**Biplane angiography C-arm system**

**Who needs it, and why**
Public hospitals film heart and brain vessels from two directions at once, so one dose of contrast agent gives two views. They buy by open tender, scored on price, stated performance and 12 years of spares. We plan 120 systems a year.

**What it is**
Two X-ray planes about one common point, and a catheter table. Generator, cooling and control cabinets are separate.

**Performance**
- Frontal beam: 100° to either side; square to that, 45° one way and 80° the other. Rotational runs at 40°/s.
- Lateral beam: from level, 25° one way and 80° the other; swivels 40° each way. Parks 3,000 mm away for single-plane work.
- Beams cross within 5 mm. Each detector moves 240 mm along its beam.
- Table carries a 220 kg patient plus 100 kg in resuscitation, at full reach.
- Tabletop comes down to transfer trolleys (780 mm) and lifts at least 330 mm.
- Top moves by hand 1,200 mm lengthwise and 175 mm to each side. After a power cut it moves with under 100 N.
- A detector or tube head that meets a person along its beam stops below 150 N.

**What it must fit**
- Per plane: tube 40 kg, collimator 12 kg, 300 × 300 mm panel with grid 8.4 kg.
- Ceiling: two HEA 140 girders along the table, 1,640 mm between centres, undersides 2,734 mm above the floor, 300 mm free above that level. Ceiling equipment within 6,000 mm of length.
- Floor: M12 anchors, 10 kN pull each.
- Clamps for 25 × 10 mm accessory rail (ISO 19054).

**Limits**
- Mass 2,200 kg.
- IEC 60601-1 and 60601-2-43; wiped with disinfectant daily.
- Manufacturing cost €90,000, without tubes, collimators, panels and cabinets.

---

### What patient, beams and room ask for

- **Table:** 320 kg × 9.81 = 3,140 N, centred 670 mm behind the head end. At full reach it acts 2.28 m ahead of the column: 7.2 kN m, or 7.4 with the top's own weight.
- **C-arm:** I estimate 155 kg with its heads, centre of mass 0.3 m from the isocentre. Both are to be weighed.
- **Floor pivot:** worst with the stand swivelled 135° outward, the C lying level and slid until its centre of mass is 0.3 m beside the isocentre, 2.29 m from the pivot. On estimated masses, (155 × 2.29 + 244 × 1.13 + 211 × 0.65) × 9.81 = 7.5 kN m.
- **Ceiling:** the girders fix the isocentre: 2,734 − 63 (rail) − 81 (swivel) − 300 (saddle) − 1,210 (arc) = 1,080 mm.

### Three machines round one point

| Choice | Taken | Rejected | Why it loses |
|---|---|---|---|
| Frontal plane | C on a floor arm with two vertical pivots | Fixed floor stand | Blocks the table's head end in every case |
| | | Second ceiling carriage | The lateral carriage fills 1.25 m of rail above the isocentre; the C would need a 1.6 m drop arm beside it |
| Lateral plane | Arc under a ceiling carriage | Second floor stand | Stands where staff work; parking 3 m away needs floor rails |
| Table column | Two stages, blocks 244 mm apart | One stage | 558 mm closed − 330 stroke − 84 block leaves 144 mm: 12.8 kN a block instead of 7.6 |
| Arc beams | Aluminium extrusion | Same section in steel | About 150 kg more to carry and turn |
| Covers | Vacuum formed | Injection moulded | 43 moulds at an assumed €100,000 over 600 systems add €7,200 each; forming tools at €5,000 add €360 |

The floor arm pivots under the isocentre, so swinging it leaves the isocentre in place. Its links are 1,170 mm long. At the edge of the floor bearing, 6.6 kN m gives 117 MPa even without the lower flange.

### A C held by its flanks

One extrusion section, with a groove in each flank and a hollow for cables, serves both arcs and needs one die. With about 67 kg at its tube end, the C sags πFR³/4EI = 1.1 mm.

Eight load rollers and four side rollers hold each arc. With the C lying level, and slid until its centre of mass is 0.91 m from the rollers, a load roller presses with 155 × 9.81 × 0.91 / 0.144 / 2 = 4.8 kN. On bare aluminium that is about 520 MPa of contact pressure, and 6063-T6 starts to yield near 360. So the rollers run on hard stainless strips.

Two toothed belts drive each arc. The C's rated pull is 900 / 0.957 = 940 N, and its brake can hold three times that. One belt breaks at 4 kN, so either holds the arc alone.

### What each axis needs, and gets

| Axis | Needs | Rated |
|---|---|---|
| Swing; stand swivel | About 1,350 kg m², with the stand out, to 10°/s in 1 s: 240 N m | 400; 570 N m |
| Roll | 155 × 9.81 × 0.3 = 456 N m | 670 N m |
| C slide | 456 N m | 900 N m |
| Omega slide | 193 × 9.81 × 0.3 = 568 N m | 1,250 N m |
| Omega swivel | Inertia only | 570 N m |
| Ceiling travel | 539 kg, drag and start: 260 N | 960 N |
| Detector and beam lifts | At most 80 kg: 785 N | 1,400 N |
| Head turns | 15 kg, 50 mm off axis: 7 N m | 20 N m |
| Table lift | (320 + 468) × 9.81 = 7.7 kN | 10 kN |

Moving masses are estimates. A 400 W servo geared for 40°/s, at 80% efficiency, would give the roll 458 N m and no reserve; it gets 750 W.

All four slewing joints use one ring size, 210 × 380 × 40 mm, which helps price and spares. At the floor, 7.5 kN m puts 4M/nD = 10.5 kN on the most loaded of twelve M12 screws. The ring supplier must confirm that moment.

### Touch, stop and power cut

Each detector case and collimator cap floats on four sprung switches of 25 N that give 10 mm. A proximity tape inside its wall slows all axes first.

Motor brakes close without current. The tabletop's two rail brakes work the other way: they hold 1,200 N on current and drag 30 N without it. A battery feeds them through a power cut or an emergency stop, and staff draw the patient out with the console's grip held.

### Pieces and processes at 120 a year

| Pieces | Material | Process | What it asks of the shape |
|---|---|---|---|
| Floor arm, stand, holder, saddle, ceiling carriage, column, bed | S355 | Plate and box tube, cut, mostly welded | Bearing and rail seats are milled |
| Gears, pinions | C45 | Hobbed, hardened | Bores ground where they locate |
| Arcs, ceiling rails | 6063-T6 | Extruded; arcs rolled soft, then aged | One constant section |
| Races | 301 spring steel | Hard strip, rolled or cut | Held by slots, no glue in the arcs |
| Head brackets, slides | 6061-T6 | Plate cut, many seats milled | A ledge as datum edge |
| Large covers | ABS, 4 mm | Vacuum formed, trimmed | Mostly 3° draft, split halves |
| Cuffs, hose boxes | ABS | Injection moulded | 1° draft |
| Clamp hoods, trolley | PA12 | Sintered powder | No tool |
| Column sleeves | DC01 | Cut, corner rolled | Four equal quarters |

Gearmotors, slewing rings, profile rails, ball screws, rollers, belts, jack and carbon tabletop are bought.

### Lines through turning joints

Each tube needs two high-voltage cables, a stator lead and two coolant lines. On the floor side they rise through the pivots' bores, then hang in a 58 mm hose behind the C. On the ceiling an energy chain follows the carriage, and a 104 mm hose hangs in a loop to the arc. Cable ports in the arcs are 44 mm, so 30 mm plugs pass.

### Building and servicing it

1. Floor plate, ring and gear, arm, stand, holder.
2. Races slide into the C, the C feeds into its rollers, then end plates, belts and heads.
3. Ceiling rails, carriage, saddle, omega arc and heads.
4. The column is built from the ram outward. Its walls are screwed to their blocks first, so the blocks set the distance and need no shims. Side plates are dowelled once it runs.
5. Lines, beam alignment, remaining covers.

The slewing joints' pinions are pressed on against the shaft's tail, so gearbox bearings take no press force. The floor pivot's gearmotor lifts out with its pinion.

### Check against the brief

| Target | Verdict |
|---|---|
| Frontal angles | ±120°, 50° and 90° with the other machines clear; with a patient in both beams, to be tested |
| 40°/s | Drive set for 50°/s; to be tested |
| Lateral angles | 30°, 90° and ±45° with the other machines clear; at the patient, to be tested |
| Parking | Met with the table lowered, its top centred and the detector's arm raised: 3,440 mm; with the top at 1,000 mm the detector would pass the consoles by only 5.5 mm and could crush a hand, so the controller must bar the trip until all three are so, a lock that the model lacks |
| Beam crossing, 5 mm | To be tested; swivel backlash 0.24 / 200 × 1,170 = 1.4 mm, plus sag |
| Detector travel | Frontal met: 300 mm; lateral 270 mm with the table clear, beside a patient to be tested |
| 320 kg on the table | 35 MPa in the bed, up to 9.5 kN on blocks rated 36; to be load tested |
| Table height | Met with both arms clear: 775 to 1,150 mm |
| Top travel | 1,350 and ±200 mm with the lateral arm parked; beside it, to be tested |
| Under 100 N after power cut | Brake drag 30 N with the grip held; rolling drag to be tested |
| Touch below 150 N | 4 × 25 = 100 N along the beam, plus the case's weight where a detector looks down; that weight is to be worked out, and the force tested |
| Imaging parts | Each has its own mount; strength and sag to be tested |
| Ceiling | Met: 5.3 m long, 250 mm above the girders' undersides |
| Anchors, 10 kN | 9.6 kN at the arm, 4.4 at the table, on estimated masses; to be worked out again from weighed ones, with a wider floor plate if the arm's passes 10, and tested |
| Accessory rail | Size met: 25 × 10 mm bar, bought to size, as inch bar would be 0.4 mm too high and 0.5 mm too thin; clamps to be tested |
| Mass | 1,850 kg estimated; to be weighed |
| Standards, disinfectant, 12 years of spares | IEC 60601-1 missed where an axis has a single load path; all else to be tested, and settled with suppliers |
| €90,000 | Not costed, which must be done before release; served by formed covers, one arc die, one ring size and cut plate |

Trade-offs, of which I accept only the last. The first two stay open; the third and fourth needs are missed:

- Without current the tabletop would float, even during resuscitation. So a 24 V, 7 Ah battery in the control cabinet keeps both rail brakes fed through a power cut or an emergency stop, and the top moves only while the console's grip is held. At 2 × 12 W, and with their relays, they draw about 1.1 A, so even half its charge lasts 3 hours; once it is flat, the top floats. A clamp set by hand must hold it then; none is drawn yet.
- Only the heads sense touch; other covers rely on the controller. It must drive an axis only while a joystick or key is held, and stop it when its motor draws more than the free move needs. Neither rule is in the model yet; the force that a person then feels has to be worked out and tested.
- The roll gear, the arcs' gearmotors and the ball screws have no second load path. Every part from the load back to the brake must be sized for the higher safety factor that IEC 60601-1 sets for wearing parts without one; whatever grows adds its mass to the anchors' 9.6 kN.
- Near one end of the omega's slide its hose hangs low over the table. A spring balancer, on an arm from the saddle that reaches out past the arc, must hold it clear of the patient; its pull has to be worked out.
- The lateral detector turns fully only with its carriage parked, after it has moved 150 mm inward.

### Heads that can still fall, a hose that can still touch

The model that follows has neither the parts sized for the higher safety factor nor the hose's balancer. Both hold up its release.

design.py (build123d, millimetres) builds the pieces and their assembly, and ends with product, the parts list, where each made piece names the folder of its shop programs. Its other words: bodies: what moves as one, the first standing still; joins: how the copies of a body hold; joints: a tree, each at 0 in the pose drawn; stops: copies that meet at the end of a range; couples: gears, screws, belts and cables; cables: drawn only; order: each copy with the way it comes from, and how far; show: about six seconds of the product at work; stands: false if it is held, hung or bolted down; mounted: what a wall, door or bench holds; slings: cloth or cord fast to two bodies; carries: the load of its use; yearly: how many are made in a year; spec: the ratings, loads, sizes and flows of such a product; drives: what moves each axis; tools: tool points with their payload; tolerances: datums, sizes and fits that matter, by piece. Part 1 of 7:

FILE: design.py
"""Biplane angiography system: floor C-arm, ceiling omega arm and catheter table."""
import math
from contextlib import contextmanager
from functools import cache
from itertools import accumulate

from build123d import *


# ---------------------------------------------------------------- sizes
ISO = 1080
YAW, ROLL, TILT, HEAD_TURN = 41, -31, 3, -41
BEAM = 25

T2, T5, T6, T8, T10, T13, T16, T19, T32 = 1.52, 4.76, 6.35, 7.94, 9.53, 12.7, 15.88, 19.05, 31.75   # stock sheet and plate
T25, T38 = 2 * T13, 2 * T19
WALL, DRAFT, MOULD_DRAFT = 4, 3, 1             # formed and moulded covers
SKIRT = 6                                      # a cover is formed this far past its rim
SEAM, BED = 0.09, 0.06                         # a cover's rim stops short of its parting plane; play under what sits on a cover
GROOVE_W, GROOVE_DEPTH, LEAD_D = 2.38, 1, 4
SEAT, SHIM = 1, 2.1                            # seats of ring gears and rails are milled this deep after welding; a peeled shim
PITCH, FINE = {3: 0.5, 4: 0.7, 5: 0.8, 6: 1, 8: 1.25, 10: 1, 12: 1.75, 18: 1.5}, (10, 18)   # track rollers have fine threads
CLEAR = {3: 3.4, 4: 4.5, 5: 5.5, 6: 6.6, 8: 9, 12: 13.5}
HEAD = {3: 5.5, 4: 7, 5: 8.5, 6: 10, 8: 13, 12: 18}
KEY = {3: 2.5, 4: 3, 5: 4, 6: 5, 8: 6, 12: 10}


def polar(r, angle, x=0, y=0):
    return x + r * math.cos(math.radians(angle)), y + r * math.sin(math.radians(angle))


def circle(r, count):
    return [polar(r, (k + 0.5) * 360 / count) for k in range(count)]


def grid(dx, dy, x=0, y=0):
    return [(x + i * dx, y + j * dy) for i in (-1, 1) for j in (-1, 1)]


def oblong(x0, x1, y0, y1, r=0):
    return [(x0, y0, r), (x1, y0, r), (x1, y1, r), (x0, y1, r)]


def bow(radius, start, end, before=(0, 0), after=(0, 0), x=0, y=0):
    """Three corners that give an arc about x, y; before and after: a straight run on, and the radius at its end."""
    turn = math.copysign(90, end - start)
    apex = polar(radius / math.cos(math.radians(end - start) / 2), (start + end) / 2, x, y)
    return [(*polar(before[0], start - turn, *polar(radius, start, x, y)), before[1]), (*apex, radius),
            (*polar(after[0], end + turn, *polar(radius, end, x, y)), after[1])]


def sector(r0, r1, start, end):
    count = math.ceil((end - start) / 7.5)
    angles = [start + (end - start) * k / count for k in range(count + 1)]
    return [polar(r0, a) for a in angles] + [polar(r1, a) for a in angles[::-1]]


# Slewing joint (Z1, Z2, Z3, omega swivel): crossed roller ring 210 x 380 x 40 with both rings flush, ring gear and pinion
RING_BORE, RING_SPLIT, RING_R, RING_W, RING_SINK, FLOOR_SINK = 105, 146, 190, 40, 13, 18
RING_SEAT, RING_RELIEF = 2, 3                  # milled into the plate: the inner ring's seat, and 1 deeper under the outer ring
RING_PLAY = 0.08                               # comes off the radius of the milled spigot in a ring's bore
RING_H = RING_W - RING_SEAT
GEAR_W, GEAR_RECESS, GEAR_BORE, PILOT_PLAY = 27, 2, 156, 0.02   # the plate's spigot centres the ring, the ring the gear, the gear the flange
GEAR_Z, GEAR_PLAY = RING_H - GEAR_RECESS, 0.05  # the gear's bores are ground after hardening
SLEW_H = GEAR_Z + GEAR_W + T19 - SEAT
INNER_BOLTS, OUTER_BOLTS = circle(120, 12), circle(175, 12)
MODULE, GEAR_TEETH, IDLER_TEETH, PINION_TEETH, BACKLASH = 4, 100, 60, 20, 0.12   # each gear's share: a mesh has 0.24, which bears 0.33 of centre error
PINION_X = MODULE * (GEAR_TEETH + PINION_TEETH) / 2
IDLER_X = MODULE * (GEAR_TEETH + IDLER_TEETH) / 2
Z1_PINION_X = IDLER_X + MODULE * (IDLER_TEETH + PINION_TEETH) / 2
PINION_W, IDLER_W = 54, 23
BEARING_W, IDLER_BEARING, IDLER_SHOULDER = 18, 79.98, 72   # N7 seat for a 6208 bearing in the middle of the teeth; an emergency stop puts 11.8 kN on it
IDLER_SEAT = (IDLER_W + BEARING_W) / 2
STUD_FOOT, STUD_D, STUD_SEAT = 88, 50, 40
PINION_Z = GEAR_Z + GEAR_W + 0.5 - PINION_W
IDLER_Z = GEAR_Z
END_WASHER, STUD_WASHER = 5, 8
CABLE_BORE = 90
FLANGE_CLAMPS, SEAT_CLAMPS, HOLD_DOWN = circle(115, 4), circle(97.5, 4), 6.6   # holes by which a plate is held down on the router
FLANGE_POSTS = grid(80, 140)
GEARBOX, GEARBOX_H, GEARBOX_PILOT, GEARBOX_BOLTS = 110, 61, 60, grid(40, 40)
# Gearmotors' shafts: diameter, width and top of the key (DIN 6885), length of the hub. A pinion's key bears 57 MPa at the rated roll torque, 147 under the brake
GEAR_SHAFT, PULLEY_SHAFT, SHAFT_COLLAR = (32, 10, 19, PINION_W), (25, 8, 15.5, 24), 2.5
# A shaft's length behind the gearbox's flange. A pinion's runs through and stands 1 proud of the back, for the anvil of the press
SHAFT_TAIL = {GEAR_SHAFT: GEARBOX_H + 1, PULLEY_SHAFT: 30}

# Floor arm
REACH = 1170                                   # Z1 to Z2, and Z2 to the isocentre
FLOOR_R, ANCHORS = 225, circle(197, 8)         # floor plate
Z1_FACE = T16 - SEAT + GEAR_W + GEAR_Z
FOOT_TOP = Z1_FACE + T25
Z2_FACE = 172
TREAD_POST, TREAD_END, TREAD_TOE, TREAD_INSET = 78, -940, 8, 9   # a tread plate on the webs carries the cover; toe: degrees of slope where it ends
SWING_R, SWING_TAPER, SWING_LOW, SWING_HIGH, SWING_END = 245, 5.4, FOOT_TOP + WALL, Z2_FACE + TREAD_POST + T6 + WALL, -1005
RAMP_X, RAMP_R = (-585, -235), (260, 800)      # the ramp's upper and lower knee
RAMP = math.degrees(math.atan2(SWING_HIGH - SWING_LOW, RAMP_X[1] - RAMP_X[0]))
WEB_Y, WEB_Z, SWING_RIB_X, BELLY_END = 228, 20, -700, -1250   # swing arm frame
NOSE_R, NOSE_H = WEB_Y * math.cos(math.radians(SWING_TAPER)) - T16, 76.2   # the rolled bar that joins the webs round Z1
MOTOR_PLATE_SCREWS, PINION_WAY = grid(42, 68), 94   # the Z1 gearmotor lifts out with its pinion
SWING_RIB, BUMPER_T, BUMPER_W, BUMPER_SLOT = [(-880, 202), (-510, 74), (-125, 18)], 6, 28, 9
SWING_SCREWS_LOW, SWING_SCREWS_HIGH = [(150, -50), (150, 50)], [(-850, -85), (-850, 85)]
FOOT_X, FOOT_FLARE, FOOT_KNEE, FOOT_POST, FOOT_SCREWS = -1135, 47, 95, 85, (38, 70)
FOOT_ALONG = FOOT_X * math.cos(math.radians(SWING_TAPER)) - (WEB_Y + SKIRT) * math.sin(math.radians(SWING_TAPER))
FOOT_WEB = (WEB_Y + SKIRT) * math.cos(math.radians(SWING_TAPER)) + FOOT_X * math.sin(math.radians(SWING_TAPER))
FOOT_R = FOOT_WEB + FOOT_POST + WALL + BED
STAND_BASE = Z2_FACE + SLEW_H
SIDE = 107.5                                   # outer faces of stand sides and slide cheeks
STAND_POST, STAND_FRONT, STAND_BOTTOM, RIM_POST = 185, -1226, 272, 88
STAND_HALF = SIDE + STAND_POST + WALL
RIM_X, RIM_R, RIM_END = -1138, 310, -1282
RIM_TOP = STAND_BASE + RIM_POST + WALL
STAND_SCREWS_FRONT = [(-1340, 1060), (-1400, 720), (-1240, 440)]
STAND_SCREWS_BACK = [(-1482, 880), (-1472, 700), (-1450, 570)]
STAND_TIES, TIE_EARTH = [(-1400, 1178), (-1400, 500)], (0, 62)
DRUM_R, DRUM_BACK, DRUM_POST = 293, -1223, 101

# Arcs: one extrusion for both; r counts outward from its inner face
C_R, C_TIPS = 865, (106, 286)
OMEGA_R, OMEGA_TIPS = 1210, (-14, 135)
ARC_HALF, GROOVE_FLOOR, LIP, GROOVE_TOP, ARC_BACK = 85, 64, 22, 68, 84
# The races slide in from a tip and lie on bare metal, one edge in a slot, the other behind a rim, their ends against the tip plates
RACE_T, RACE_W, RACE_Y, RACE_PLAY, RACE_RIM = 2.5, 20.637, 72, 0.1, 1.5
SIDE_RACE, SIDE_RACE_Y, SIDE_LIP = (3, 20.5), 83.35, (6.5, 86.5)   # picked by thickness to leave the guide rollers 0.1 of play; r and y of the lip over it
STOP_Y, RACE_SHORT = 75, 0.005                 # the groove stops' middle; degrees by which a race ends short of each tip
GUARD_ANGLE, GUARD_GAP, GUARD_TAPS = 13.8, 1, (36, 54)   # a block shuts each groove ahead of the holder's rollers
BELT_R, BELT_T, BELT_W, BELT_PITCH = 88.4, 3.6, 15, 5   # two HTD 5M belts side by side; either holds the arc alone
BELT_HALF, BELT_YS = BELT_W + 1, (-(BELT_W + 1) / 2, (BELT_W + 1) / 2)
TIP_SCREWS = [(11, -74), (11, 74), (76, -72), (76, 72)]
# Each clamp has 25 of travel on its screws, 16 of it left as drawn; a belt needs one tooth and 6 of stretch from both ends together
CLAMP_RUN, CLAMP_TOP, CLAMP_THREAD, JAW_R, JAW_TEETH = (16, 92), 98, 34, 91, 8   # run: from the tip
JAW_ROOT, JAW_DROP = CLAMP_RUN[1] - JAW_TEETH * BELT_PITCH, 3   # from its root to its mouth the jaw falls with the arc
TENSION_SCREWS = [(93.5, -9), (93.5, 9)]
HOOD_X, HOOD_L, HOOD_HALF, HOOD_WALL, HOOD_SCREWS = CLAMP_TOP + 2, 110, 34, 2.5, [(-15, T10 / 2), (15, T10 / 2)]   # a hood covers each clamp
ROLLER_D, GUIDE_D, PULLEY_D, PULLEY_W = 40, 26, 127, 33
ROLLER_STUD, ROLLER_COLLAR, GUIDE_STUD = 34.8, (22, 16), 22   # KR 40, KRE 40 and KR 26, on washers
STUD_THREAD, STUD_BORE = {10: 12, 18: 19}, {10: 11.5, 18: 17.5}   # the thread on a roller's stud; the reamed seat of its shank
ROLLER_RUNS, GUIDE_RUN = (-190, -110, 110, 190), 150
HOUSING_DEPTH, CHEEK_HALF, RIB_Z, RIB_DEPTH, MOTOR_WEB_Y = 300, 225, 135, 110, 17
PULLEY_R = BELT_R + BELT_T + PULLEY_D / 2 + 0.3
SNUB_D, SNUB_BACK = 60, 36.8                   # two idlers wrap the belt 225 degrees round the pulley
SNUB_SPAN = PULLEY_D / 2 + 0.05 + BELT_T + SNUB_D / 2
SNUBS = [(-SNUB_BACK, side * math.sqrt(SNUB_SPAN ** 2 - SNUB_BACK ** 2)) for side in (-1, 1)]
CHEEK_Y = SIDE - T19
Z3_FACE = -(C_R + HOUSING_DEPTH + SLEW_H)
HOLDER_POST, HOLDER_SCREWS = 40, [(-995, -165), (-995, 165), (-1035, 120)]
HOLDER_FRONT = -(C_R + HOUSING_DEPTH - DRUM_POST - WALL)
SADDLE_POST, SADDLE_SCREWS = 25, [(-185, 1295), (185, 1295), (0, 1266)]
SADDLE_HALF, SADDLE_TOP, HUB_R, HUB_TOP = SIDE + SADDLE_POST + WALL, 1405, 218, 1468
REAR_POST = 260

# Profile rail guides: rail width and height, block width, length and height, screw, half the block's screw spacing
GUIDE = {20: (20, 17.5, 44, 77, 30, 5, (18, 16)), 25: (23, 22, 48, 84, 36, 6, (17.5, 17.5))}
SLIDE_HALF, RAIL_Y, GAP, SCREW_Z, LEAD = 85, 59, 30, 15, 5
LEDGE, LEDGE_W = T16 - T13, 10                 # slide plates are faced after welding, but for a ledge that is the datum edge
ACTUATOR_FEET, NUT_SCREWS, STOP_R = grid(10, 28, 20), grid(14, 12), 6.5
# Ball screw slides, along x from the screw's support. rail: start and length; way: travel of the blocks
FRONTAL_LIFT = dict(kind="Long", rail=(-392, 500), blocks=(-162, -62), nut=-145, way=(-180, 120))
REACH_SLIDE = dict(kind="Long", rail=(-330, 500), blocks=(10, 110), nut=-25, way=(-270, 0))
BEAM_LIFT = dict(kind="Short", rail=(-371, 370), blocks=(-257, -115), nut=-95, way=(-70, 70))
SCREW_LENGTH, SERVO = {"Long": 352, "Short": 192}, (40, 195, 30)   # the servo: from x, to x, half width
RAIL_PITCH = 120

# Turning heads: crossed roller ring 80 x 165 x 22 with both rings flush, and spur gears
TURN_BORE, TURN_SPLIT, TURN_R, TURN_H = 40, 61, 82.5, 22
TURN_RELIEF, TURN_LAND = 1, 2                  # plate and gear are each relieved under the other's ring, and so far past the split
TURN_INNER, TURN_OUTER = circle(48.5, 6), circle(74, 6)
TURN_MODULE, TURN_TEETH, TURN_PINION, TURN_BACKLASH = 1.5, 114, 18, 0.12
TURN_X = TURN_MODULE * (TURN_TEETH + TURN_PINION) / 2
TURN_MOTOR_SCREWS, TURN_PINION_W, TURN_HUB, TURN_HUB_D, TURN_SHAFT = [(0, -12.5), (0, 12.5)], 8, 9, 20, 8
TURN_TEETH_Z = TURN_H + TURN_RELIEF / 2
# Detector cases and collimator caps float on four sprung switches each, which give along the beam, and on soft mounts, which give 5 sideways.
# A capacitive tape behind their walls senses a body at 80 and slows every axis to a tenth: the C stops from full speed in 36, and from that crawl in 1.2
GUARD_L, GUARD_WAY, GUARD_STUD = 16, 10, 16
BUSH_R, SLEEVE_D, MOUNT_D, MOUNT_H = 16, 12, 15, 15   # foam bushes in a case's frame; rubber mounts under a cap
TAPE_T, CASE_TAPE, CAP_TAPE = 1, (47, 58), (60, 110)   # from the cover's rim
LUG_X, LUG_Y, LUG_SIZE = 180, 110, (5, 12, 14)   # the case's front is screwed to its frame by four lugs: inward, half width, height
CASE_HALF, CASE_R, CASE_FRONT, CASE_POST, PANEL_FACE = 190, 32, 72, 40, 166
PANEL_SCREWS, CASE_SCREWS, CASE_GUARDS = grid(140, 55), grid(118, 135), grid(140, 100)
PANEL_Z, PANEL_T, PANEL_BOX, PANEL_BACK = 50, 20, (150, 65), CASE_FRONT + T13 + GUARD_L
GRID_Z, GRID_HALF, GRID_T, SLOT_W, SLOT_END, SLOT_CUTTER = 45, 152, 4, 10, 4, 40   # the anti-scatter grid and its slot, which is wider at both ends
NOTCH_HALF, NOTCH_H, GRIP_HOLE = 12, 14, oblong(-25, 25, -176, -156, 8)   # a finger passes the notch in the slot's middle and hooks behind the grid's handle
SHELF_Z = PANEL_BACK + 2 * T10 + TURN_H
SHELF_BACK, SHELF_FRONT, SHELF_R = 183, 92, 40   # beam to the face of the slide plate, and to the shelf's front
TUBE_Z, TUBE_R, TUBE_FLANGE, TUBE_POST = 715, 85, 110, 60
TUBE_FEET, TUBE_BOSSES = grid(160, 68, -10), (-100, 80)
POD_HALF = TUBE_R + 1 + TUBE_POST + WALL
COLLIMATOR_Z = TUBE_FLANGE + T10 + TURN_H + T10
COLLIMATOR_PLATE = oblong(-90, TURN_X + 20, -104, 104, 20)
COLLIMATOR_FEET, CAP_RIM, CAP_TOP, CAP_SKIRT = grid(60, 92), 122, 312, 15
CAP_SCREWS = grid(64, 64)                      # off the corners of the beam, which is 115 square here at most. The switches hold 6.4 N m, the cap's weight gives 2
FRONTAL_CAP, LATERAL_CAP = (203, 105), (172, 70)   # half width, corner radius
FRONTAL_FACE, LATERAL_FACE = 300, 405          # isocentre to detector face
FRONTAL_LIFT_Z, LIFT_POSTS, LIFT_POST, LIFT_CABLE_Z = 852, (740, 880, 1010), 10, 478
GUSSET_Y, SHOE_Y, SHELF_GUSSET_Y = 23, 58.5, 72
BRACKET_POST, BRACKET_SCREWS = 45, [(-270, 780), (-270, 670), (-470, 680)]
TUBE_LIFT_X, TUBE_LIFT_Z = -(TUBE_Z + TUBE_R + T13 + GAP), 420
TUBE_STANDOFF = 44
LATERAL_TUBE = TUBE_Z - TUBE_STANDOFF
ARM_LIFT_X, ARM_LIFT_Z, REACH_X = 1140, 20, 890
ARM_POST, ARM_POSTS, CARRIER_POSTS, TIP_POSTS = 33, (600, 820, 990), (620, 760, 950), (-200, 90, 190)
ARM_HALF = SLIDE_HALF + ARM_POST + WALL
HANGER_POST, HANGER_SCREWS = 34, [(-820, 815), (-788, 872), (-737, 914)]
LAMP, SOCKET = (-757, 848), (1012, 392)
BIG_HOSE, MID_HOSE, SMALL_HOSE = 104, 88, 58
CUFF_LIFT, CUFFS = 35, [(905, -135), (900, -322)]
UNDER_CUFF, CUFF_L, CUFF_PORT, HOSE_SEAT = (735, -305), 95, 55, 20
PORT_D = 44                                    # every cable way passes the tubes' mini plugs, 30 across
# The frontal tube's lines hang in a hose behind the C
OUTLET_X, OUTLET_SPAN, INLET_ANGLE, INLET_LIFT, INLET_Y = -1010, 84, 241, 44, 40
OUTLET_SCREWS = [(OUTLET_X, side * OUTLET_SPAN) for side in (-1, 1)]

# Ceiling
CARRIAGE_X, CARRIAGE_W, CARRIAGE_L = 60, 734, 624
DECK_Z = ISO + OMEGA_R + HOUSING_DEPTH + SLEW_H
BEAM_H, CROSS_W, LONG_W, TUBE_WALL = 114.3, 127, 63.5, 6.35   # box tubes
FRAME_X, FRAME_Y, INNER_X = 706, 602, 340
BEAM_Z = DECK_Z - BEAM_H
TRAY_TOP = 2686
CROSS_SCREWS, TRAY_SCREW_Y = (-560, 0, 560), 120
TRAY_SCREWS = [(x, FRAME_Y - CROSS_W / 2) for x in CROSS_SCREWS] + [
    (side * x, TRAY_SCREW_Y) for side in (-1, 1) for x in (INNER_X + LONG_W / 2, FRAME_X - LONG_W / 2)]
TRUCK_W, TRUCK_L, TRUCK_Y, TRUCK_ROLLERS = 36, 180, 500, (-35, 35)
ROLLER_Z = DECK_Z - T32 / 2
RAIL_X, RAIL_W, RAIL_LOW, RAIL_HIGH = FRAME_X + TRUCK_W + 3, 60, -39, 63
RACK_T, RACK_TEETH, RACK_START, RACK_PITCH, RACK_SLOT = 12, (33, 48), 20, 300, 9
RAIL_START, RAIL_L, EXTENSION_L, CLIP_PITCH = -640, 4660, 440, 560
CLIPS, EXTENSION_CLIPS = [RAIL_L / 2 + k * CLIP_PITCH for k in range(-3, 4)], [EXTENSION_L / 2]
CLIP_T, CLIP_WING, CLIP_SCREWS, RAIL_END_SCREWS = 16, 155, (10, 50), [(11, 53), (49, 53)]
RACK_SCREWS = [(RAIL_L / 2 + (k + 0.5) * RACK_PITCH, 55) for k in range(-8, 8)]
GIRDER_BOLTS, GIRDER_EDGE = (30, 120), 146     # M12 down through the flange of an HEA 140 girder that runs along each rail: over the rollers, and in the wing
RAIL_GROOVE, RAIL_SLOT = 23, ROLLER_D / 2 + 0.02
TRAVEL_DRIVE_Y, PILLAR, PILLARS = -250, 44, grid(18, 85)
TRAVEL_PULLEY_X = RAIL_X - RACK_T - PULLEY_D / 2 - 0.1
DECK_Y, DECK_BOARD, DECK_TERMINALS, DECK_EARTH = 330, (250, -230), (250, -110), (330, -60)
TRACK_X, TRACK_Z, TRACK_START, TRACK_L, TRACK_W, TRACK_H = -900, 2762, -1235, 4460, 90, 76   # cable rail
TRACK_SCREWS, TROLLEY_Y, TROLLEY_H = grid(40, 28, 0, 38), -1020, 62
TRAVEL = (-60, 3440)
# An energy chain lies in the cable rail behind the trolley, and turns back to a fixed end over the middle of the travel
TRACK_FLOOR, TRACK_WALL, CHAIN, CHAIN_INSIDE, CHAIN_R = 22, 10, (66, 50), (50, 35), 75
CHAIN_Z, END_L, END_TOP, END_SCREWS = TRACK_FLOOR + CHAIN[1] / 2 + 0.05, 60, 33, [(-18, 0), (18, 0)]
TOW_Y, TOW_X, TOW_SCREWS, POST_SCREW_Z = 620, -49, [(66, -22), (88, -22)], 45   # from the trolley: the moving end's middle, the arm's face, its screws
FIXED_Y = TROLLEY_Y + TOW_Y + sum(TRAVEL) / 2
CHAIN_TURN = FIXED_Y + END_L / 2 + 30 - TRAVEL[0] / 2
ROD_D, ROD_OFFSET, KNUCKLE_D, KNUCKLE_H, ROD_SEAT, ROD_BEND = 22.225, 67, 63.5, 36, 18, 40
ROD_Y, ROD_Z, KNUCKLE_X, ROD_RISE = 170, 2500, -920, -545
ROD_L, ROD_TURN, ROD_DROOP = 520, 226, 7        # the outer rod
OUTER_HANGERS, INNER_HANGERS = (500, 235, 125), (-858, -605)   # along the outer rod; x on the inner one
HOSE_PLATE_Z, HOSE_ENTRY = 2600, (-465, 370)

TABLE_Y, TABLE_H = 1600, 1000
TOP_T, TOP_HALF, TOP_TIP, TOP_L = 35, 225, -2170, 2950
# The top is clamped on a carriage that runs along the bed, a welded box that floats crosswise. Its lid overhangs the rails
BED_HALF, BED_L, BAR_H, LID_HALF, LID_GAP = 140, 1980, 50.8, 170, 4
GUIDE_H, GUIDE_REACH, TABLE_PITCH = GUIDE[25][4], GUIDE[25][3] / 2, RAIL_PITCH / 2
LONG_Z = TABLE_H - TOP_T - T13
LID_Z = LONG_Z - LID_GAP - T10
BED_Z = LID_Z - BAR_H
CROSS_Z = BED_Z - T16
HEAD_TOP = CROSS_Z - GUIDE_H + 2 * SEAT
HEAD_Z = HEAD_TOP - T19
CAP_Z = HEAD_Z - T16
LONG_RAIL_Z, LONG_BLOCK_Y, LONG_WAY, LONG_RIDERS = 22, (0, 480), (-780, 570), (170, 310)   # riders: brake and read head
BED_Y = (sum(LONG_BLOCK_Y) + sum(LONG_WAY)) / 2
BED_ENDS = (BED_Y - BED_L / 2, BED_Y + BED_L / 2)
CARRIAGE_SIDE_X, CARRIAGE_SIDE, LONG_PLATE = BED_HALF - SEAT + GUIDE_H + SHIM, (-520, 760), (-45, 760)
TOP_SCREWS = [(x, y) for x in (-95, 95) for y in (170, 620, 730)]
REST_X, REST_HALF, REST_SAG = 60, 26, 6        # two rollers take the top once it has sagged so far
CROSS_RAIL_Y, CROSS_BLOCK_X, CROSS_WAY, RIDER_L = 230, 72, (-200, 200), 56
BLOCK_FLANGE, FLANGE_SCREWS, BED_VENTS = (36, 14), grid(20, 30), grid(100, 480)   # half width and thickness
BUFFER_R, CROSS_BUFFER, LONG_BUFFER = 11, 23, 14   # beside the rail's middle
HEAD_SIZE, HEAD_BOLTS, TRAY_POST, TRAY_POSTS = (345, 285), grid(50, 183) + grid(130, 183), 45, grid(280, 125)
# The column telescopes in two stages of half the lift each, so that its blocks stand 244 apart: 7.6 kN on each under 7,400 N m
LIFT_WAY, BLOCK_SPAN, COLUMN_RAIL_L = (-225, 150), 244, 517
STAGE_WAY = tuple(way / 2 for way in LIFT_WAY)
RAM, RAM_L, RAM_RAIL_X, STAGE_RAIL_X = 101.6, 523, 74, 122
STAGE_Z, UPRIGHT_HALF, UPRIGHT_TOP, UPRIGHT_SEAT = (150, 686), 150, 555, T16 - 15
RAM_BLOCKS, STAGE_BLOCKS = ((end - GUIDE_REACH - 2 - BLOCK_SPAN, end - GUIDE_REACH - 2) for end in (STAGE_Z[1], UPRIGHT_TOP))
# It is built from the ram outward. Each wall is milled and screwed to its blocks first, so the blocks set the walls' distance and need no shims.
# The side plates then lap over the walls' milled edges, with 1 of play round their screws, and are dowelled once the column runs
STAGE_Y = RAM + GUIDE_H - 2 * SEAT
UPRIGHT_Y = STAGE_Y + T19 - SEAT + GUIDE_H - UPRIGHT_SEAT
EDGE_STOCK, DOWEL_D, DOWEL_L, WALL_CLAMPS = 1, 8, 20, grid(25, 120, 0, 330)
STAGE_JOINT, UPRIGHT_JOINT = ((198, 258, 318, 438, 498, 558), (378, 618)), ((130, 200, 335, 420, 470, 543), STAGE_BLOCKS)   # heights of screws and of dowels
JACK_FEET, JACK_SCREWS, JACK_EARS, JACK_PLATE, JACK_FOOT, LUG_Z, LUG_REACH = grid(60, 18), grid(21, 21), grid(14, 70), 8, 12, 156, 58
JACK_COLLARS, JACK_COLLAR = (380, 580), 20     # in each of its two outer tubes a collar ends the stroke
FOOT_SIZE, FOOT_TIER, TIER_POST, FOOT_POSTS = (272, 328), 47, 20, grid(230, 272)
SLEEVE_POSTS, STAGE_POSTS, SLEEVE_R, SLEEVE_STEP, SLEEVE_HOLE, BAND_Z = (45, 33), (66, 88), 45, 5, 60, 335
SLEEVE = (UPRIGHT_HALF + T10 + SLEEVE_POSTS[0] + T2, UPRIGHT_Y + T16 + SLEEVE_POSTS[1] + T2)
STAGE_HALF = SLEEVE[0] + SLEEVE_STEP - T2 - STAGE_POSTS[0] - T8
# Each sleeve: how far it stands out, bottom, top, and its screws from the ends. The upper one stops 124 above the foot
SLEEVES = {"Lower": (0, 27, 440, 82), "Upper": (SLEEVE_STEP, BAND_Z, STAGE_Z[1], 10), "Top": (2 * SLEEVE_STEP, 590, HEAD_Z - 1, T16 / 2 - 1)}
SIDE_POST, SIDE_POSTS, SIDE_RAIL_Z = 44, (-500, -190, 110, 400, 720), 936
SIDE_BAR_T, SIDE_BAR_HALF = 10, 12.5           # accessory rail: metric bar, bought to size
CONSOLES, CONSOLE_L, CONSOLE_HALF, CONSOLE_POST, CONTROLS = (-330, -45), 280, 73, 76, (-90, 0, 90)
CONSOLE_TOP = CONSOLE_POST + T5 + WALL + BED
CONSOLE_KEYS = [(33, y) for y in (-68, -22, 22, 68)]
CONSOLE_POSTS, CONSOLE_WAYS = grid(34, 45), [(0, -45), (0, 45)]
CLAMP_YS, CLAMP_WALL, CLAMP_ARM, CLAMP_DROP, CLAMP_SCREWS = (-95, 95), 6, 10, 17, [(-45, 0), (30, 0)]   # drop: its arm under the rail's middle
BUSH_D, FLOOR_WAY, CABLE_WAY, HARNESS_D = 36, (-182, 130), (-182, -175), 9   # cable ways
GLAND_LEADS = [(7, -6, 9), (-3, 7, 12), (-8, -8, 4)]           # x, y and diameter of jack cord, trunk and earth lead
CLEATS, CLEAT_BASE = {"Cable tie": 24, "Small cable tie": HARNESS_D / 2}, 3   # the radius that each grips
COLUMN_BOARD, COLUMN_TERMINALS = (0, 235), (-130, 235)         # on the column's left side
JUNCTION, JUNCTION_BOX, JUNCTION_SCREWS = (-60, -345), (45, 30, 34), [(-53, 0), (53, 0)]   # under the bed
BASE_EARTH, BED_EARTH, LUG_T = (-182, 60), (50, -345), 1.6
BOARD, BOARD_HOLES, BOARD_POST = (160, 100), grid(75, 45), 10   # interface board
BOARD_PLUGS = [(-58, 50), (-10, 50), (45, 50), (-45, -50), (35, -50)]   # supply and outputs, brakes; stop circuit and guards, amplifiers' brake releases
TERMINAL, TERMINAL_FOOT, TERMINAL_SCREWS = (110, 40, 32), 7, [(-62, 0), (62, 0)]
CONTROL_D, CONTROL_HOLE, CONTROL_L, CONTROL_NUT = 22, 22.5, 24, 5   # panel devices to IEC 60947-5-1
GASKET, GASKET_SQUEEZE = 3, 0.7                                # under their flanges
GLAND_WALL, GLAND_SQUEEZE = 2.5, 0.4                           # rubber cable glands

# ---------------------------------------------------------------- frames of the links
FLIP, UPRIGHT = Rot(180, 0, 0), Rot(90, 0, 0)
SWING = Rot(0, 0, YAW)
HOLDER = SWING * Pos(0, 0, ISO) * Rot(ROLL, 0, 0)
C_ARM = HOLDER * Rot(0, TILT, 0)
OMEGA = Pos(0, 0, ISO)
LATERAL = OMEGA * Pos(0, 0, BEAM)
CARRIAGE = Pos(CARRIAGE_X, 0, 0)
TABLE = Pos(0, TABLE_Y, 0)


def plane(origin, x_dir, z_dir):
    return Plane(origin, x_dir, z_dir).location


# ---------------------------------------------------------------- features
def outline(corners, inset=0):
    """The face inside a polygon of corners (x, y) or (x, y, radius), moved in by inset."""
    points = [Vector(c[0], c[1]) for c in corners]
    hand = math.copysign(1, sum(a.cross(b).Z for a, b in zip(points, points[1:] + points[:1])))
    bends = []
    for k, corner in enumerate(corners):
        into, out = (points[k] - points[k - 1]).normalized(), (points[(k + 1) % len(points)] - points[k]).normalized()
        turn = math.atan2(into.cross(out).Z, into.dot(out))
        inward = Vector(0, 0, hand).cross(into + out).normalized()
        apex, side = points[k] + inward * (inset / math.cos(turn / 2)), math.copysign(1, turn * hand)
        radius = corner[2] - side * inset if len(corner) > 2 and corner[2] else 0
        run, rise = radius * math.tan(abs(turn) / 2), radius * (1 / math.cos(turn / 2) - 1)
        bends.append((apex - into * run, apex + inward * side * rise, apex + out * run))
    edges = []
    for before, bend in zip(bends[-1:] + bends, bends):
        if (bend[0] - before[2]).length > 1e-4:
            edges.append(Edge.make_line(before[2], bend[0]))
        if (bend[2] - bend[0]).length > 1e-4:
            edges.append(Edge.make_three_point_arc(*bend))
    face = Face(Wire(edges))
    return face if face.normal_at().Z > 0 else -face


def band(line, width):
    """The face that a cutter of that width clears along a line of points."""
    ends = [disc(width / 2, *point) for point in line]
    runs = [Pos(*a) * Rot(0, 0, math.degrees(math.atan2(b[1] - a[1], b[0] - a[0]))) * outline(oblong(0, math.dist(a, b), -width / 2, width / 2)) for a, b in zip(line, line[1:])]
    return (ends[0] + ends[1:] + runs).face()


def disc(radius, x=0, y=0):
    return Face(Wire.make_circle(radius, Plane((x, y, 0))))


def turned(profile, angle=360, start=0):
    """The solid that corners (r, z) sweep about z."""
    return Solid.revolve(Rot(0, 0, start) * UPRIGHT * outline(profile), angle, Axis.Z)


def prism(corners, z0, z1):
    return Solid.extrude(Pos(0, 0, z0) * (corners if isinstance(corners, Face) else outline(corners)), (0, 0, z1 - z0))


def teeth(module, count, backlash):
    """An involute gear's face, 20 degrees, with a tooth on +x and the root fillets that a hob leaves."""
    pitch, angle, nose = module * count / 2, math.radians(20), 0.25 * module
    base, tip, sunk = pitch * math.cos(angle), pitch + module, 1.25 * module - nose
    involute = lambda r: math.tan(math.acos(base / r)) - math.acos(base / r)
    flank = lambda r: (r, (math.pi * module / 2 - backlash) / (2 * pitch) + involute(pitch) - involute(r))
    flat = math.pi * module / 4 + backlash / 2 - sunk * math.tan(angle) - nose / math.cos(angle)

    def root(degrees):
        depth, slope = sunk + nose * math.cos(math.radians(degrees)), math.tan(math.radians(degrees))
        return math.hypot(depth * slope, pitch - depth), math.pi / count - math.atan2(depth * slope, pitch - depth) + (sunk * slope - flat) / pitch
    side = [root(0), root(42), root(70), flank((root(70)[0] + tip) / 2), flank(tip)]
    tooth = [*[(r, -a) for r, a in side], (tip, 0), *side[::-1], (side[0][0], math.pi / count)]
    points = [polar(r, math.degrees(a) + 360 * k / count) for k in range(count) for r, a in tooth]
    face = Face(Wire([Edge.make_three_point_arc(*points[k:k + 2], points[(k + 2) % len(points)]) for k in range(0, len(points), 2)]))
    return face if face.normal_at().Z > 0 else -face


def cut(tool, face=Pos(), points=((0, 0),)):
    with Locations(*[face * Pos(*p) for p in points]):
        add(tool, mode=Mode.SUBTRACT)


def drill(face, points, d, depth):
    """Holes from a face inward. A diameter that is a key of PITCH is a tapped hole."""
    cut(prism(disc(d / 2), -depth, 0), face, points)


def tap(face, points, size, depth):
    """Blind tapped holes, drilled three pitches deeper."""
    core, floor = round(size - PITCH[size], 1) / 2, depth + 3 * PITCH[size]
    cut(turned([(0, 0), (size / 2, 0), (size / 2, -depth), (core, -depth), (core, -floor), (0, -floor - 0.6 * core)]), face, points)


def countersink(face, points, size, depth):
    """For ISO 10642 heads."""
    rim, r = 1.12 * size, CLEAR[size] / 2
    cut(turned([(0, 0), (rim, 0), (r, r - rim), (r, -depth), (0, -depth)]), face, points)


def counterbore(face, points, size, sunk, depth):
    drill(face, points, CLEAR[size], depth)
    drill(face, points, HEAD[size] + 1.5, sunk)


def ream(face, points, d, depth):
    cut(prism(disc(d / 2), -depth, 0), face, points)


def stud_seat(face, points, size, depth, thread=None):
    """For a track roller: a reamed seat for its shank."""
    ream(face, points, size, STUD_BORE[size])
    (thread or drill)(face, points, size, depth)


def land(face, x0, x1, y0, y1, depth=SEAT):
    """A straight seat that runs out at x0 and x1; its flank is the datum edge."""
    cut(prism(oblong(x0, x1, y0, y1), -depth, 0), face)


def recess(face, inner, outer, depth=SEAT):
    """A round seat between two radii."""
    cut(prism((disc(outer) - disc(inner)).face(), -depth, 0), face)


def top(z):
    return Pos(0, 0, z)


def under(z=0):
    """A face that looks down, with y of its points turned over."""
    return Pos(0, 0, z) * FLIP


def flank(frame, half, k, height, lean):
    """A place on the k-th drafted wall of a square cover, x along it."""
    return frame * Rot(0, 0, 90 * k) * Pos(0, -half, 0) * Rot(90 - lean, 0, 0) * Pos(0, height, 0)


def over(points):
    return [(x, -y) for x, y in points]


def tap_edges(half, xs, z, depth=12):
    """M5 in both long edges of a plate, for cover posts."""
    for side in (-1, 1):
        tap(plane((0, side * half, z), (1, 0, 0), (0, side, 0)), [(x, 0) for x in xs], 5, depth)


# ---------------------------------------------------------------- covers
# A form is a function (inset, low): the solid that lies inset under the cover's outside and reaches low past its rim.
def drafted(corners, height, inset, low, draft=DRAFT):
    lean = math.radians(draft)
    rims = [Pos(0, 0, z) * outline(corners, inset / math.cos(lean) + z * math.tan(lean)) for z in (-low, height)]
    return Solid.make_loft([rim.outer_wire() for rim in rims], ruled=True)


def brow(solid, draft=DRAFT):
    """The edges where the drafted walls meet the crown."""
    rise = lambda face: face.normal_at().Z - math.sin(math.radians(draft))
    crown = [e for f in solid.faces() if rise(f) > 1e-3 for e in f.edges()]
    return [e for f in solid.faces() if abs(rise(f)) < 1e-3 for e in f.edges() if any(e.is_same(c) for c in crown)]


def creases(solid, other):
    """The solid's sharp edges on the other's surface, above the rim."""
    def sharp(edge):
        normals = [f.normal_at(edge @ 0.5) for f in solid.faces() if any(edge.is_same(e) for e in f.edges())]
        return normals[0].dot(normals[-1]) < 0.99
    return [e for e in solid.edges() if (e @ 0.5).Z > 1 and other.shell().distance_to(e @ 0.5) < 0.01 and sharp(e)]


def pan(corners, height, edge, crown=None, draft=DRAFT):
    """The form with this rim and edge radius, flat on top or under a crown."""
    @cache
    def form(inset, low):
        solid = drafted(corners, height + 2 if crown else height - inset, inset, low, draft)
        solid = (solid & crown(inset)).solid() if crown else solid
        return solid.fillet(edge - inset, brow(solid, draft))
    return form


def crown_along(axis, profile):
    """A crown whose profile, corners (x or y, height), runs along that axis."""
    corners = [(profile[0][0], -60), *profile, (profile[-1][0], -60)]
    lie = UPRIGHT if axis == "x" else plane((0, 0, 0), (0, 1, 0), (1, 0, 0))
    return lambda inset: lie * prism(outline(corners, inset), -2000, 2000)


def crown_about(profile):
    """A crown whose profile, corners (r, height), is turned about the origin."""
    corners = [(-20, -60), (-20, profile[0][1]), *profile, (profile[-1][0], -60)]
    half = lambda inset: (outline(corners, inset) & outline(oblong(0, 2000, -100, 1000))).face()
    return lambda inset: Solid.revolve(Rot(0, 0, 90) * UPRIGHT * half(inset), 360, Axis.Z)


def bowl(profile, x=0):
    """The form of half a round cover about y: corners (r, y) from the axis back to the axis."""
    corners = [*profile, *[(-c[0], *c[1:]) for c in profile[-2:0:-1]]]

    def form(inset, low):
        half = (outline(corners, inset) & outline(oblong(0, 1000, -2000, 2000))).face()
        return (Pos(x, 0, -SKIRT) * Solid.revolve(half, -180, Axis.Y) & prism(oblong(-2000, 2000, -2000, 2000), -low, 1000)).solid()
    return form


def cover(form, keep=(None,) * 4, windows=(), notches=(), screws=(), face=top(1000), leads=(), slots=(), seams=()):
    """keep: x0, x1, y0, y1 of the trimmed cover; windows are cut through from above; notches (corners, depth) from the rim.
    leads: places of holes in a wall; slots: (x0, x1, y, z) of a disc cutter's run; seams: corners of lines engraved in the crown."""
    keep = [far if k is None else k for k, far in zip(keep, (-2000, 2000, -2000, 2000))]
    return dict(form=form, keep=keep, windows=windows, notches=notches, face=face, holes=[(p, CLEAR[5]) for p in screws], leads=leads, slots=slots, seams=seams)


def formed(spec, far=False):
    outside, room = spec["form"](0, 0), spec["form"](WALL, 1)
    with BuildPart() as part:
        add(outside)
        cut(room)
        add(prism(oblong(*spec["keep"]), SEAM, 1000), mode=Mode.INTERSECT)
        for window in spec["windows"]:
            cut(prism(window, -1, 1000))
        for corners, depth in spec["notches"]:
            cut(prism(corners, -1, depth))
        for point, d in spec["holes"]:
            drill(spec["face"], [point], d, 1000)
        for place in spec["leads"]:
            drill(place * top(1), [(0, 0)], LEAD_D, WALL + 2)
        for x0, x1, y, z in spec["slots"]:
            cut(prism(band([(x0, y), (x1, y)], SLOT_CUTTER), z, z + SLOT_W))
        for line in spec["seams"]:
            cut(prism(band(line, GROOVE_W), 0, 1000) - spec["form"](GROOVE_DEPTH, 1))
        if far:
            mirror(about=Plane.XY, mode=Mode.REPLACE)
    return part.part


def swing_half(x):
    return SWING_R / math.cos(math.radians(SWING_TAPER)) + x * math.tan(math.radians(SWING_TAPER))


SWING_RIM = 12
SWING_COVER = cover(
    pan([(-1100, -swing_half(-1100), 60), (SWING_R, -swing_half(SWING_R), SWING_R), (SWING_R, swing_half(SWING_R), SWING_R), (-1100, swing_half(-1100), 60)],
        SWING_HIGH - SWING_RIM, 14,
        crown_along("x", [(-1200, SWING_HIGH - SWING_RIM), (RAMP_X[0], SWING_HIGH - SWING_RIM, RAMP_R[0]), (RAMP_X[1], SWING_LOW - SWING_RIM, RAMP_R[1]), (400, SWING_LOW - SWING_RIM)])),
    keep=(SWING_END, None, None, None), windows=[disc(RING_R + 6, -REACH)], screws=SWING_SCREWS_LOW + SWING_SCREWS_HIGH)

FOOT_COVER = cover(
    bowl([(0, -45), (FOOT_R, -25, 10), (FOOT_R, FOOT_KNEE, 120), (FOOT_R + FOOT_FLARE * 1.2, FOOT_KNEE + (SWING_HIGH - FOOT_KNEE) * 1.2, 10), (0, 320)], FOOT_X),
    keep=(None, None, SWING_RIM, SWING_HIGH), notches=[([(-999, -40), (-993, FOOT_KNEE), (-912, 300), (-865, 300), (-865, -40)], 170)],
    screws=[(0, z) for z in FOOT_SCREWS], face=Pos(FOOT_X, 0, -SKIRT) * Rot(0, -SWING_TAPER, 0) * top(1000))

RIM_CORNERS = [(-1400, -RIM_R, 60), (RIM_X + RIM_R, -RIM_R, RIM_R), (RIM_X + RIM_R, RIM_R, RIM_R), (-1400, RIM_R, 60)]
STAND_WINDOW = oblong(-1400, -1018, -SIDE - 8, SIDE + 8, 12)
RIM_SCREWS = [(x - REACH, y) for x, y in FLANGE_POSTS]
RIM_COVER = cover(pan(RIM_CORNERS, RIM_TOP - STAND_BOTTOM, 26), keep=(RIM_END, None, None, None), windows=[outline(STAND_WINDOW)], screws=RIM_SCREWS)

STAND_BACK = bow(1240, 149, 199, (40, 0), (110, 110), -348, 800)
STAND_RAMP = bow(520, 228, 180, (215, 0), (655, 0), STAND_FRONT + 520, 815)
STAND_HEEL = [(-1600, 376, 30), (-1412, 364, 70), (-1330, 150, 30), (-1600, 150, 30)]
STAND_SEAM = [(-1360, 1420), (-1463, 1190, 500), (-1466, 600, 900), (RIM_END - 1, 300, 60), (RIM_END - 1, 200)]


@cache
def stand_form(inset, low):
    solid = drafted([*STAND_BACK, (-1330, 190), (STAND_RAMP[0][0], 190), *STAND_RAMP], STAND_HALF + 2, inset, low)
    crest = ISO + STAND_HALF + 2
    arch = crown_along("y", [(0, STAND_HALF), (crest + 60 * math.tan(math.radians(DRAFT)) - 18, STAND_HALF, STAND_HALF - 20), (crest + 3, -59)])
    solid = (solid & arch(inset)).solid()
    ends = lambda s: [e for e in brow(s) + arch_edges(s) if e.bounding_box().max.Y > 260 and e.center().Z > 1]
    solid = solid.fillet(70 - inset, [e for e in ends(solid) if e.center().X < -1340])
    solid = solid.fillet(85 - inset, [e for e in ends(solid) if e.center().X > -1290])
    heel = drafted(STAND_HEEL, STAND_HALF + 9, -inset, low + 9, -DRAFT)
    solid = (solid - heel).solid()
    return solid.fillet(12 - inset, creases(solid, heel))


def arch_edges(solid):
    """The edges where the stand's front and back walls meet the flank of its arch."""
    flank = solid.faces().filter_by(GeomType.PLANE).sort_by(Axis.Y)[-1]
    return [e for e in flank.edges() if e.bounding_box().size.Z > 1]

STAND_FRONT_COVER = cover(stand_form, keep=(None, None, RIM_TOP + WALL + 1, None),
                          windows=[outline([*STAND_SEAM, (-1700, 200), (-1700, 1420)], -1)],
                          notches=[(oblong(-1290, -1180, ISO - 262, ISO + 262), 100), (oblong(-1290, -1180, ISO - 175, ISO + 175), 196),
                                   (oblong(-1270, -1190, ISO - PINION_X - 47, ISO - PINION_X), 41)],
                          screws=STAND_SCREWS_FRONT)
STAND_BACK_COVER = cover(stand_form, keep=(None, None, STAND_BOTTOM, None),
                         windows=[outline([*STAND_SEAM, (-800, 200), (-800, 1420)], -1)],
                         screws=STAND_SCREWS_BACK)


@cache
def drum_form(inset, low):
    lean, height = math.tan(math.radians(2.6)), HOLDER_FRONT - DRUM_BACK
    return turned([(0, -low), (DRUM_R - inset + low * lean, -low), (DRUM_R - inset - (height - inset) * lean, height - inset, 10 - inset), (0, height - inset)])


DRUM_COVER = cover(drum_form, windows=[outline(oblong(-CHEEK_HALF - 8, CHEEK_HALF + 8, -SIDE - 18, SIDE + 18, 12))], screws=FLANGE_POSTS)

HOLDER_HALF = SIDE + HOLDER_POST + WALL
HOLDER_COVER = cover(
    pan([*bow(C_R - 7, 194.5, 158, (30, 25), (30, 25)), (*polar(1078, 154.8), 26), (-1130, 120, 30), (-1130, -300, 30)], HOLDER_HALF, 12,
        crown_about([(700, 84), (972, HOLDER_HALF, 80), (1300, HOLDER_HALF)])),
    keep=(HOLDER_FRONT + 2, None, None, None), notches=[(sector(C_R - 45, C_R + 112, 147, 206), ARC_HALF + 3)], screws=HOLDER_SCREWS)
HOLDER_HOSE_COVER = dict(HOLDER_COVER, windows=[disc(SMALL_HOSE / 2 + 3, OUTLET_X)])

POD_TOP = -TUBE_Z + 95
POD_COVER = cover(
    pan([*bow(C_R - 3, 239, 285.5, (66, 27), (36, 30)), (266, -700, 110), (222, POD_TOP, 60), (-215, POD_TOP, 500)], POD_HALF, 20,
        crown_about([(775, POD_HALF, 70), (900, 82)])),
    notches=[(oblong(-62, 62, POD_TOP - 35, POD_TOP + 30), 60), (sector(C_R - 40, C_R + 25, 251, 283), 80)],
    screws=[(x, -TUBE_Z) for x in TUBE_BOSSES])
POD_HOSE_COVER = dict(POD_COVER, notches=POD_COVER["notches"] + [(oblong(-485, -380, -745, -640), INLET_Y + SMALL_HOSE / 2 + 3),
                                                                (sector(C_R - 30, C_R + 25, INLET_ANGLE - 2, INLET_ANGLE + 2), INLET_Y + 41)])


def cap_cover(half, radius):
    height = CAP_TOP - CAP_RIM
    return cover(pan(oblong(-half, half, -half, half, radius), height, 38, crown_about([(150, height, 330), (320, height - 52)])), screws=CAP_SCREWS)


def skirt_cover(half, radius):
    """A light tray that shuts the cap from behind; its window passes the collimator plate."""
    return cover(pan(oblong(-half, half, -half, half, radius), CAP_SKIRT, 8), windows=[outline(COLLIMATOR_PLATE, -8)])


FRONTAL_CAP_COVER, LATERAL_CAP_COVER = cap_cover(*FRONTAL_CAP), cap_cover(*LATERAL_CAP)
FRONTAL_SKIRT_COVER, LATERAL_SKIRT_COVER = skirt_cover(*FRONTAL_CAP), skirt_cover(*LATERAL_CAP)

BRACKET_COVER = cover(
    pan([*bow(C_R - 3, 104, 130.5, (30, 20), (46, 15)), (-180, 623, 20)], GUSSET_Y + T13 + BRACKET_POST + WALL, 9),
    keep=(None, -SHELF_BACK - GAP - T13 - 1.5, None, None), notches=[(sector(C_R - 35, C_R + 25, 103, 130), GUSSET_Y + T13 + 3)], screws=BRACKET_SCREWS)

LIFT_BASE, LIFT_HALF = FRONTAL_FACE + SHELF_Z, SLIDE_HALF + LIFT_POST + WALL
LIFT_BACK, LIFT_FRONT = -224, 133             # where its sole lies
LIFT_COVER = cover(
    pan([(LIFT_BACK, 380, 30), (150, 380, 30), (118, 505, 50), (-38, 612, 230), (-80, 1022, 30), (-112, 1036, 14), (-122, 1072, 26), (LIFT_BACK, 1072, 26)], ARM_HALF, 16,
        crown_along("y", [(300, ARM_HALF), (520, ARM_HALF, 300), (680, LIFT_HALF, 400), (1200, LIFT_HALF)])),
    keep=(None, None, LIFT_BASE, None), notches=[(oblong(-240, -180, 400, 965), SLIDE_HALF + 2)], screws=[(-SHELF_BACK + T13 / 2, z) for z in LIFT_POSTS])

CASE_CORNERS = oblong(-CASE_HALF, CASE_HALF, -CASE_HALF, CASE_HALF, CASE_R)
CASE_SLOPE, SLOT_LOW = 16, CASE_FRONT - GRID_Z - SLOT_W / 2
LATERAL_CLOCK = -90                            # the lateral grid's slot looks down
KEYS = [Rot(0, 0, LATERAL_CLOCK) * flank(Pos(), CASE_HALF, k, 36, DRAFT) * Pos(-x if k else x, 0, 0) for k in (2, 0) for x in (2, 58)]
KEY_PADS = [flank(Pos(), CASE_HALF, k, 21, CASE_SLOPE) for k in range(4)]
CASE_FRONT_COVER = cover(pan(CASE_CORNERS, CASE_FRONT, 13), windows=[outline(oblong(-PANEL_FACE - 1, PANEL_FACE + 1, -PANEL_FACE - 1, PANEL_FACE + 1, 10))],
                         slots=[(12 - GRID_HALF, GRID_HALF - 12, CASE_HALF + 8, SLOT_LOW),
                                *[(side * (GRID_HALF - 14), side * (GRID_HALF - 12), CASE_HALF + 8, SLOT_LOW + SLOT_END) for side in (-1, 1)],
                                *[(-NOTCH_HALF, NOTCH_HALF, CASE_HALF + 8, SLOT_LOW + NOTCH_H * k / 2) for k in (1, 2)]])
LATERAL_FRONT_COVER = dict(CASE_FRONT_COVER, leads=KEYS)
CASE_REAR_COVER = cover(pan(CASE_CORNERS, CASE_POST + WALL, 8, draft=CASE_SLOPE), windows=[disc(TURN_X + 18)], screws=CASE_SCREWS)
FRONTAL_REAR_COVER = dict(CASE_REAR_COVER, leads=KEY_PADS)

TRAY_H = TRAY_TOP - BEAM_Z + WALL
TRAY_COVER = cover(
    pan(oblong(-CARRIAGE_W, CARRIAGE_W, -60, CARRIAGE_L, 26), TRAY_H, 15), keep=(None, None, 0.5, None),
    windows=[disc(RING_R + 10, -CARRIAGE_X), outline(oblong(-645, -410, -100, 470, 12)), outline(oblong(410, 645, -100, 470, 12))],
    notches=[(oblong(x - 35, x + 35, TRUCK_Y - TRUCK_L / 2 - 3, TRUCK_Y + TRUCK_L / 2 + 3), 54) for x in (-CARRIAGE_W, CARRIAGE_W)], screws=TRAY_SCREWS)


@cache
def saddle_form(inset, low):
    cheek = pan([*bow(OMEGA_R - 7, 103, 77, (24, 22), (24, 22)), (352, SADDLE_TOP, 24), (-352, SADDLE_TOP, 24)], SADDLE_HALF, 13)
    hub = bowl([(0, 1270), (95, 1280, 10), (HUB_R, 1365, 110), (HUB_R, 1495, 10), (0, 1515)])
    solid = cheek(inset, low).fuse(hub(inset, low)).solid()
    return solid.fillet(6 + inset, creases(solid, cheek(inset, low)))


DUCT_W, DUCT_H, DUCT_Z, DUCT_END = 63.5, 50.8, SADDLE_TOP + 5, 420
SADDLE_COVER = cover(saddle_form, keep=(None, None, None, HUB_TOP), screws=SADDLE_SCREWS,
                     notches=[(sector(OMEGA_R - 45, OMEGA_R + 112, 70, 110), ARC_HALF + 3), (oblong(175, 260, DUCT_Z - 3, 1500), DUCT_W / 2 + 3)])
REAR_COVER = cover(pan(oblong(-250, 400, 1190, 1400, 42), REAR_POST + WALL - 2, 20), notches=[(oblong(-180, 180, 1365, 1430), 78)], screws=SADDLE_SCREWS)

HANGER_HALF, HANGER_BOTTOM = SHOE_Y + T19 + HANGER_POST + WALL, 640
HANGER_CORNERS = [*bow(OMEGA_R - 3, 121.5, 134, (44, 28), (96, 32)), (-898, 520, 40), (-790, 520, 40), (-680, 775, 110),
                  (-722, 880, 75), (-660, 960, 80), (-548, 985, 28)]
HANGER_COVER = cover(pan(HANGER_CORNERS, HANGER_HALF, 16), keep=(None, None, HANGER_BOTTOM, None),
                     notches=[(sector(OMEGA_R - 35, OMEGA_R + 25, 122, 135), SHOE_Y + T19 + 3)], screws=HANGER_SCREWS, seams=[[(LAMP[0], 905), (LAMP[0], 665)]])
HANGER_LAMP_COVER = dict(HANGER_COVER, holes=HANGER_COVER["holes"] + [(LAMP, CONTROL_HOLE)],
                         seams=[[(LAMP[0], 905), (LAMP[0], LAMP[1] + 18)], [(LAMP[0], LAMP[1] - 18), (LAMP[0], 665)]])

HOUSING_FRONT, NECK_HALF = -LATERAL_TUBE + 93, HANGER_HALF - WALL - 4
TUBE_COVER = cover(
    pan([(-889, 780, 42), (-889, 340, 400), (-866, 200, 400), (-866, -268, 115), (HOUSING_FRONT, -268, 115), (HOUSING_FRONT, 215, 110), (-662, 325, 110),
         (-664, 395, 60), (-792, 480, 60), (-792, 780, 42)], POD_HALF, 30,
        crown_along("y", [(-400, POD_HALF), (200, POD_HALF, 200), (350, NECK_HALF, 260), (900, NECK_HALF)])),
    keep=(None, None, None, 695), notches=[(oblong(HOUSING_FRONT - 35, HOUSING_FRONT + 30, -62, 62), 60)], screws=[(-LATERAL_TUBE, -u) for u in TUBE_BOSSES],
    seams=[[(-745, 385), (-745, -228)]])

TIP_FRONT, TIP_BOTTOM = 1050, -366
TIP_COVER = cover(
    pan([*bow(OMEGA_R - 3, -17, 24.5, (90, 25), (36, 26)), (928, 492, 70), (918, 325, 80), (TIP_FRONT, 225, 170), (TIP_FRONT, -440, 25)], LIFT_HALF, 14),
    keep=(None, None, TIP_BOTTOM, None), screws=[(ARM_LIFT_X + T13 / 2, z) for z in TIP_POSTS],
    notches=[(oblong(TIP_FRONT - 30, TIP_FRONT + 35, -400, -80), SLIDE_HALF + 3), (sector(OMEGA_R - 35, OMEGA_R + 25, -22, 12), SLIDE_HALF + 3),
             (sector(OMEGA_R - 35, OMEGA_R + 25, 15.5, 18.5), PORT_D / 2 + 4)],
    seams=[[(975, 312), *[polar(OMEGA_R - 38, 15.5 - 3.5 * k) for k in range(10)]]])
TIP_SOCKET_COVER = dict(TIP_COVER, windows=[disc(42, *SOCKET)])

ARM_TOP, ARM_PLATE_Z, CUFF_SEAM = -SHELF_BACK - 6, -SHELF_BACK - GAP, 912
ARM_COVER = cover(
    pan([(446, -302, 24), (446, -245, 30), (505, ARM_TOP, 40), (TIP_FRONT - 4, ARM_TOP, 9), (TIP_FRONT - 4, -42, 24), (1140, -42, 24), (1140, -378, 24),
         (835, -378, 60), (715, -312, 300)], ARM_HALF, 14),
    notches=[(oblong(520, 1100, ARM_TOP - 22, ARM_TOP + 40), SLIDE_HALF + 4), (oblong(TIP_FRONT - 22, 1180, -410, -20), LIFT_HALF + 5)],
    screws=[(x, ARM_PLATE_Z - T13 / 2) for x in ARM_POSTS], seams=[[(CUFF_SEAM, -208), (CUFF_SEAM, -359)]])
ARM_NEAR_COVER = dict(ARM_COVER, windows=[disc(PORT_D / 2, CUFFS[1][0] - CUFF_PORT, CUFFS[1][1])])
ARM_FAR_COVER = dict(ARM_COVER, windows=[disc(PORT_D / 2, UNDER_CUFF[0], UNDER_CUFF[1] + CUFF_PORT)])

CARRIER_FRONT = LATERAL_FACE + SHELF_Z
CARRIER_COVER = cover(
    pan([(480, -260, 40), (1040, -260, 40), (1040, -66, 45), (735, -48, 210), (632, 106, 55), (480, 106, 40)], ARM_HALF, 22),
    keep=(CARRIER_FRONT, None, -SHELF_BACK + 0.5, None), screws=[(x, -SHELF_BACK + T13 / 2) for x in CARRIER_POSTS])
CARRIER_NEAR_COVER = dict(CARRIER_COVER, windows=[disc(PORT_D / 2, CUFFS[0][0] - CUFF_PORT, CUFFS[0][1])],
                          seams=[[(797, -SHELF_BACK - 1), (797, -110), (815, -92), (CUFF_SEAM, -92), (CUFF_SEAM, -SHELF_BACK - 1)]])

TIER_COVER = cover(pan(oblong(-FOOT_SIZE[0], FOOT_SIZE[0], -FOOT_SIZE[1], FOOT_SIZE[1], 55), FOOT_TIER, 13), screws=FOOT_POSTS,
                   windows=[outline(oblong(-SLEEVE[0], SLEEVE[0], -SLEEVE[1], SLEEVE[1], SLEEVE_R + T2), -SLEEVE_STEP)])
CONSOLE_CORNERS = oblong(-CONSOLE_HALF, CONSOLE_HALF, -CONSOLE_L / 2, CONSOLE_L / 2, 28)
CONSOLE_COVER = cover(pan(CONSOLE_CORNERS, CONSOLE_TOP, 20), windows=[disc(CONTROL_HOLE / 2, 0, y) for y in CONTROLS],
                      leads=[Pos(*point, CONSOLE_TOP) for point in CONSOLE_KEYS])
HEAD_CORNERS = oblong(-HEAD_SIZE[0], HEAD_SIZE[0], -HEAD_SIZE[1], HEAD_SIZE[1], 30)
HEAD_COVER = cover(pan(oblong(3 - HEAD_SIZE[0], HEAD_SIZE[0] - 3, 3 - HEAD_SIZE[1], HEAD_SIZE[1] - 3, 27), TRAY_POST + WALL, 12), screws=TRAY_POSTS,   # the head plate overhangs it
                   windows=[outline(oblong(-SLEEVE[0], SLEEVE[0], -SLEEVE[1], SLEEVE[1], SLEEVE_R + T2), -2 * SLEEVE_STEP - 4)])


def make_swing_cover():
    return formed(SWING_COVER)


def make_foot_cover_near():
    return formed(FOOT_COVER)


def make_foot_cover_far():
    return formed(FOOT_COVER, far=True)


def make_stand_rim():
    return formed(RIM_COVER)
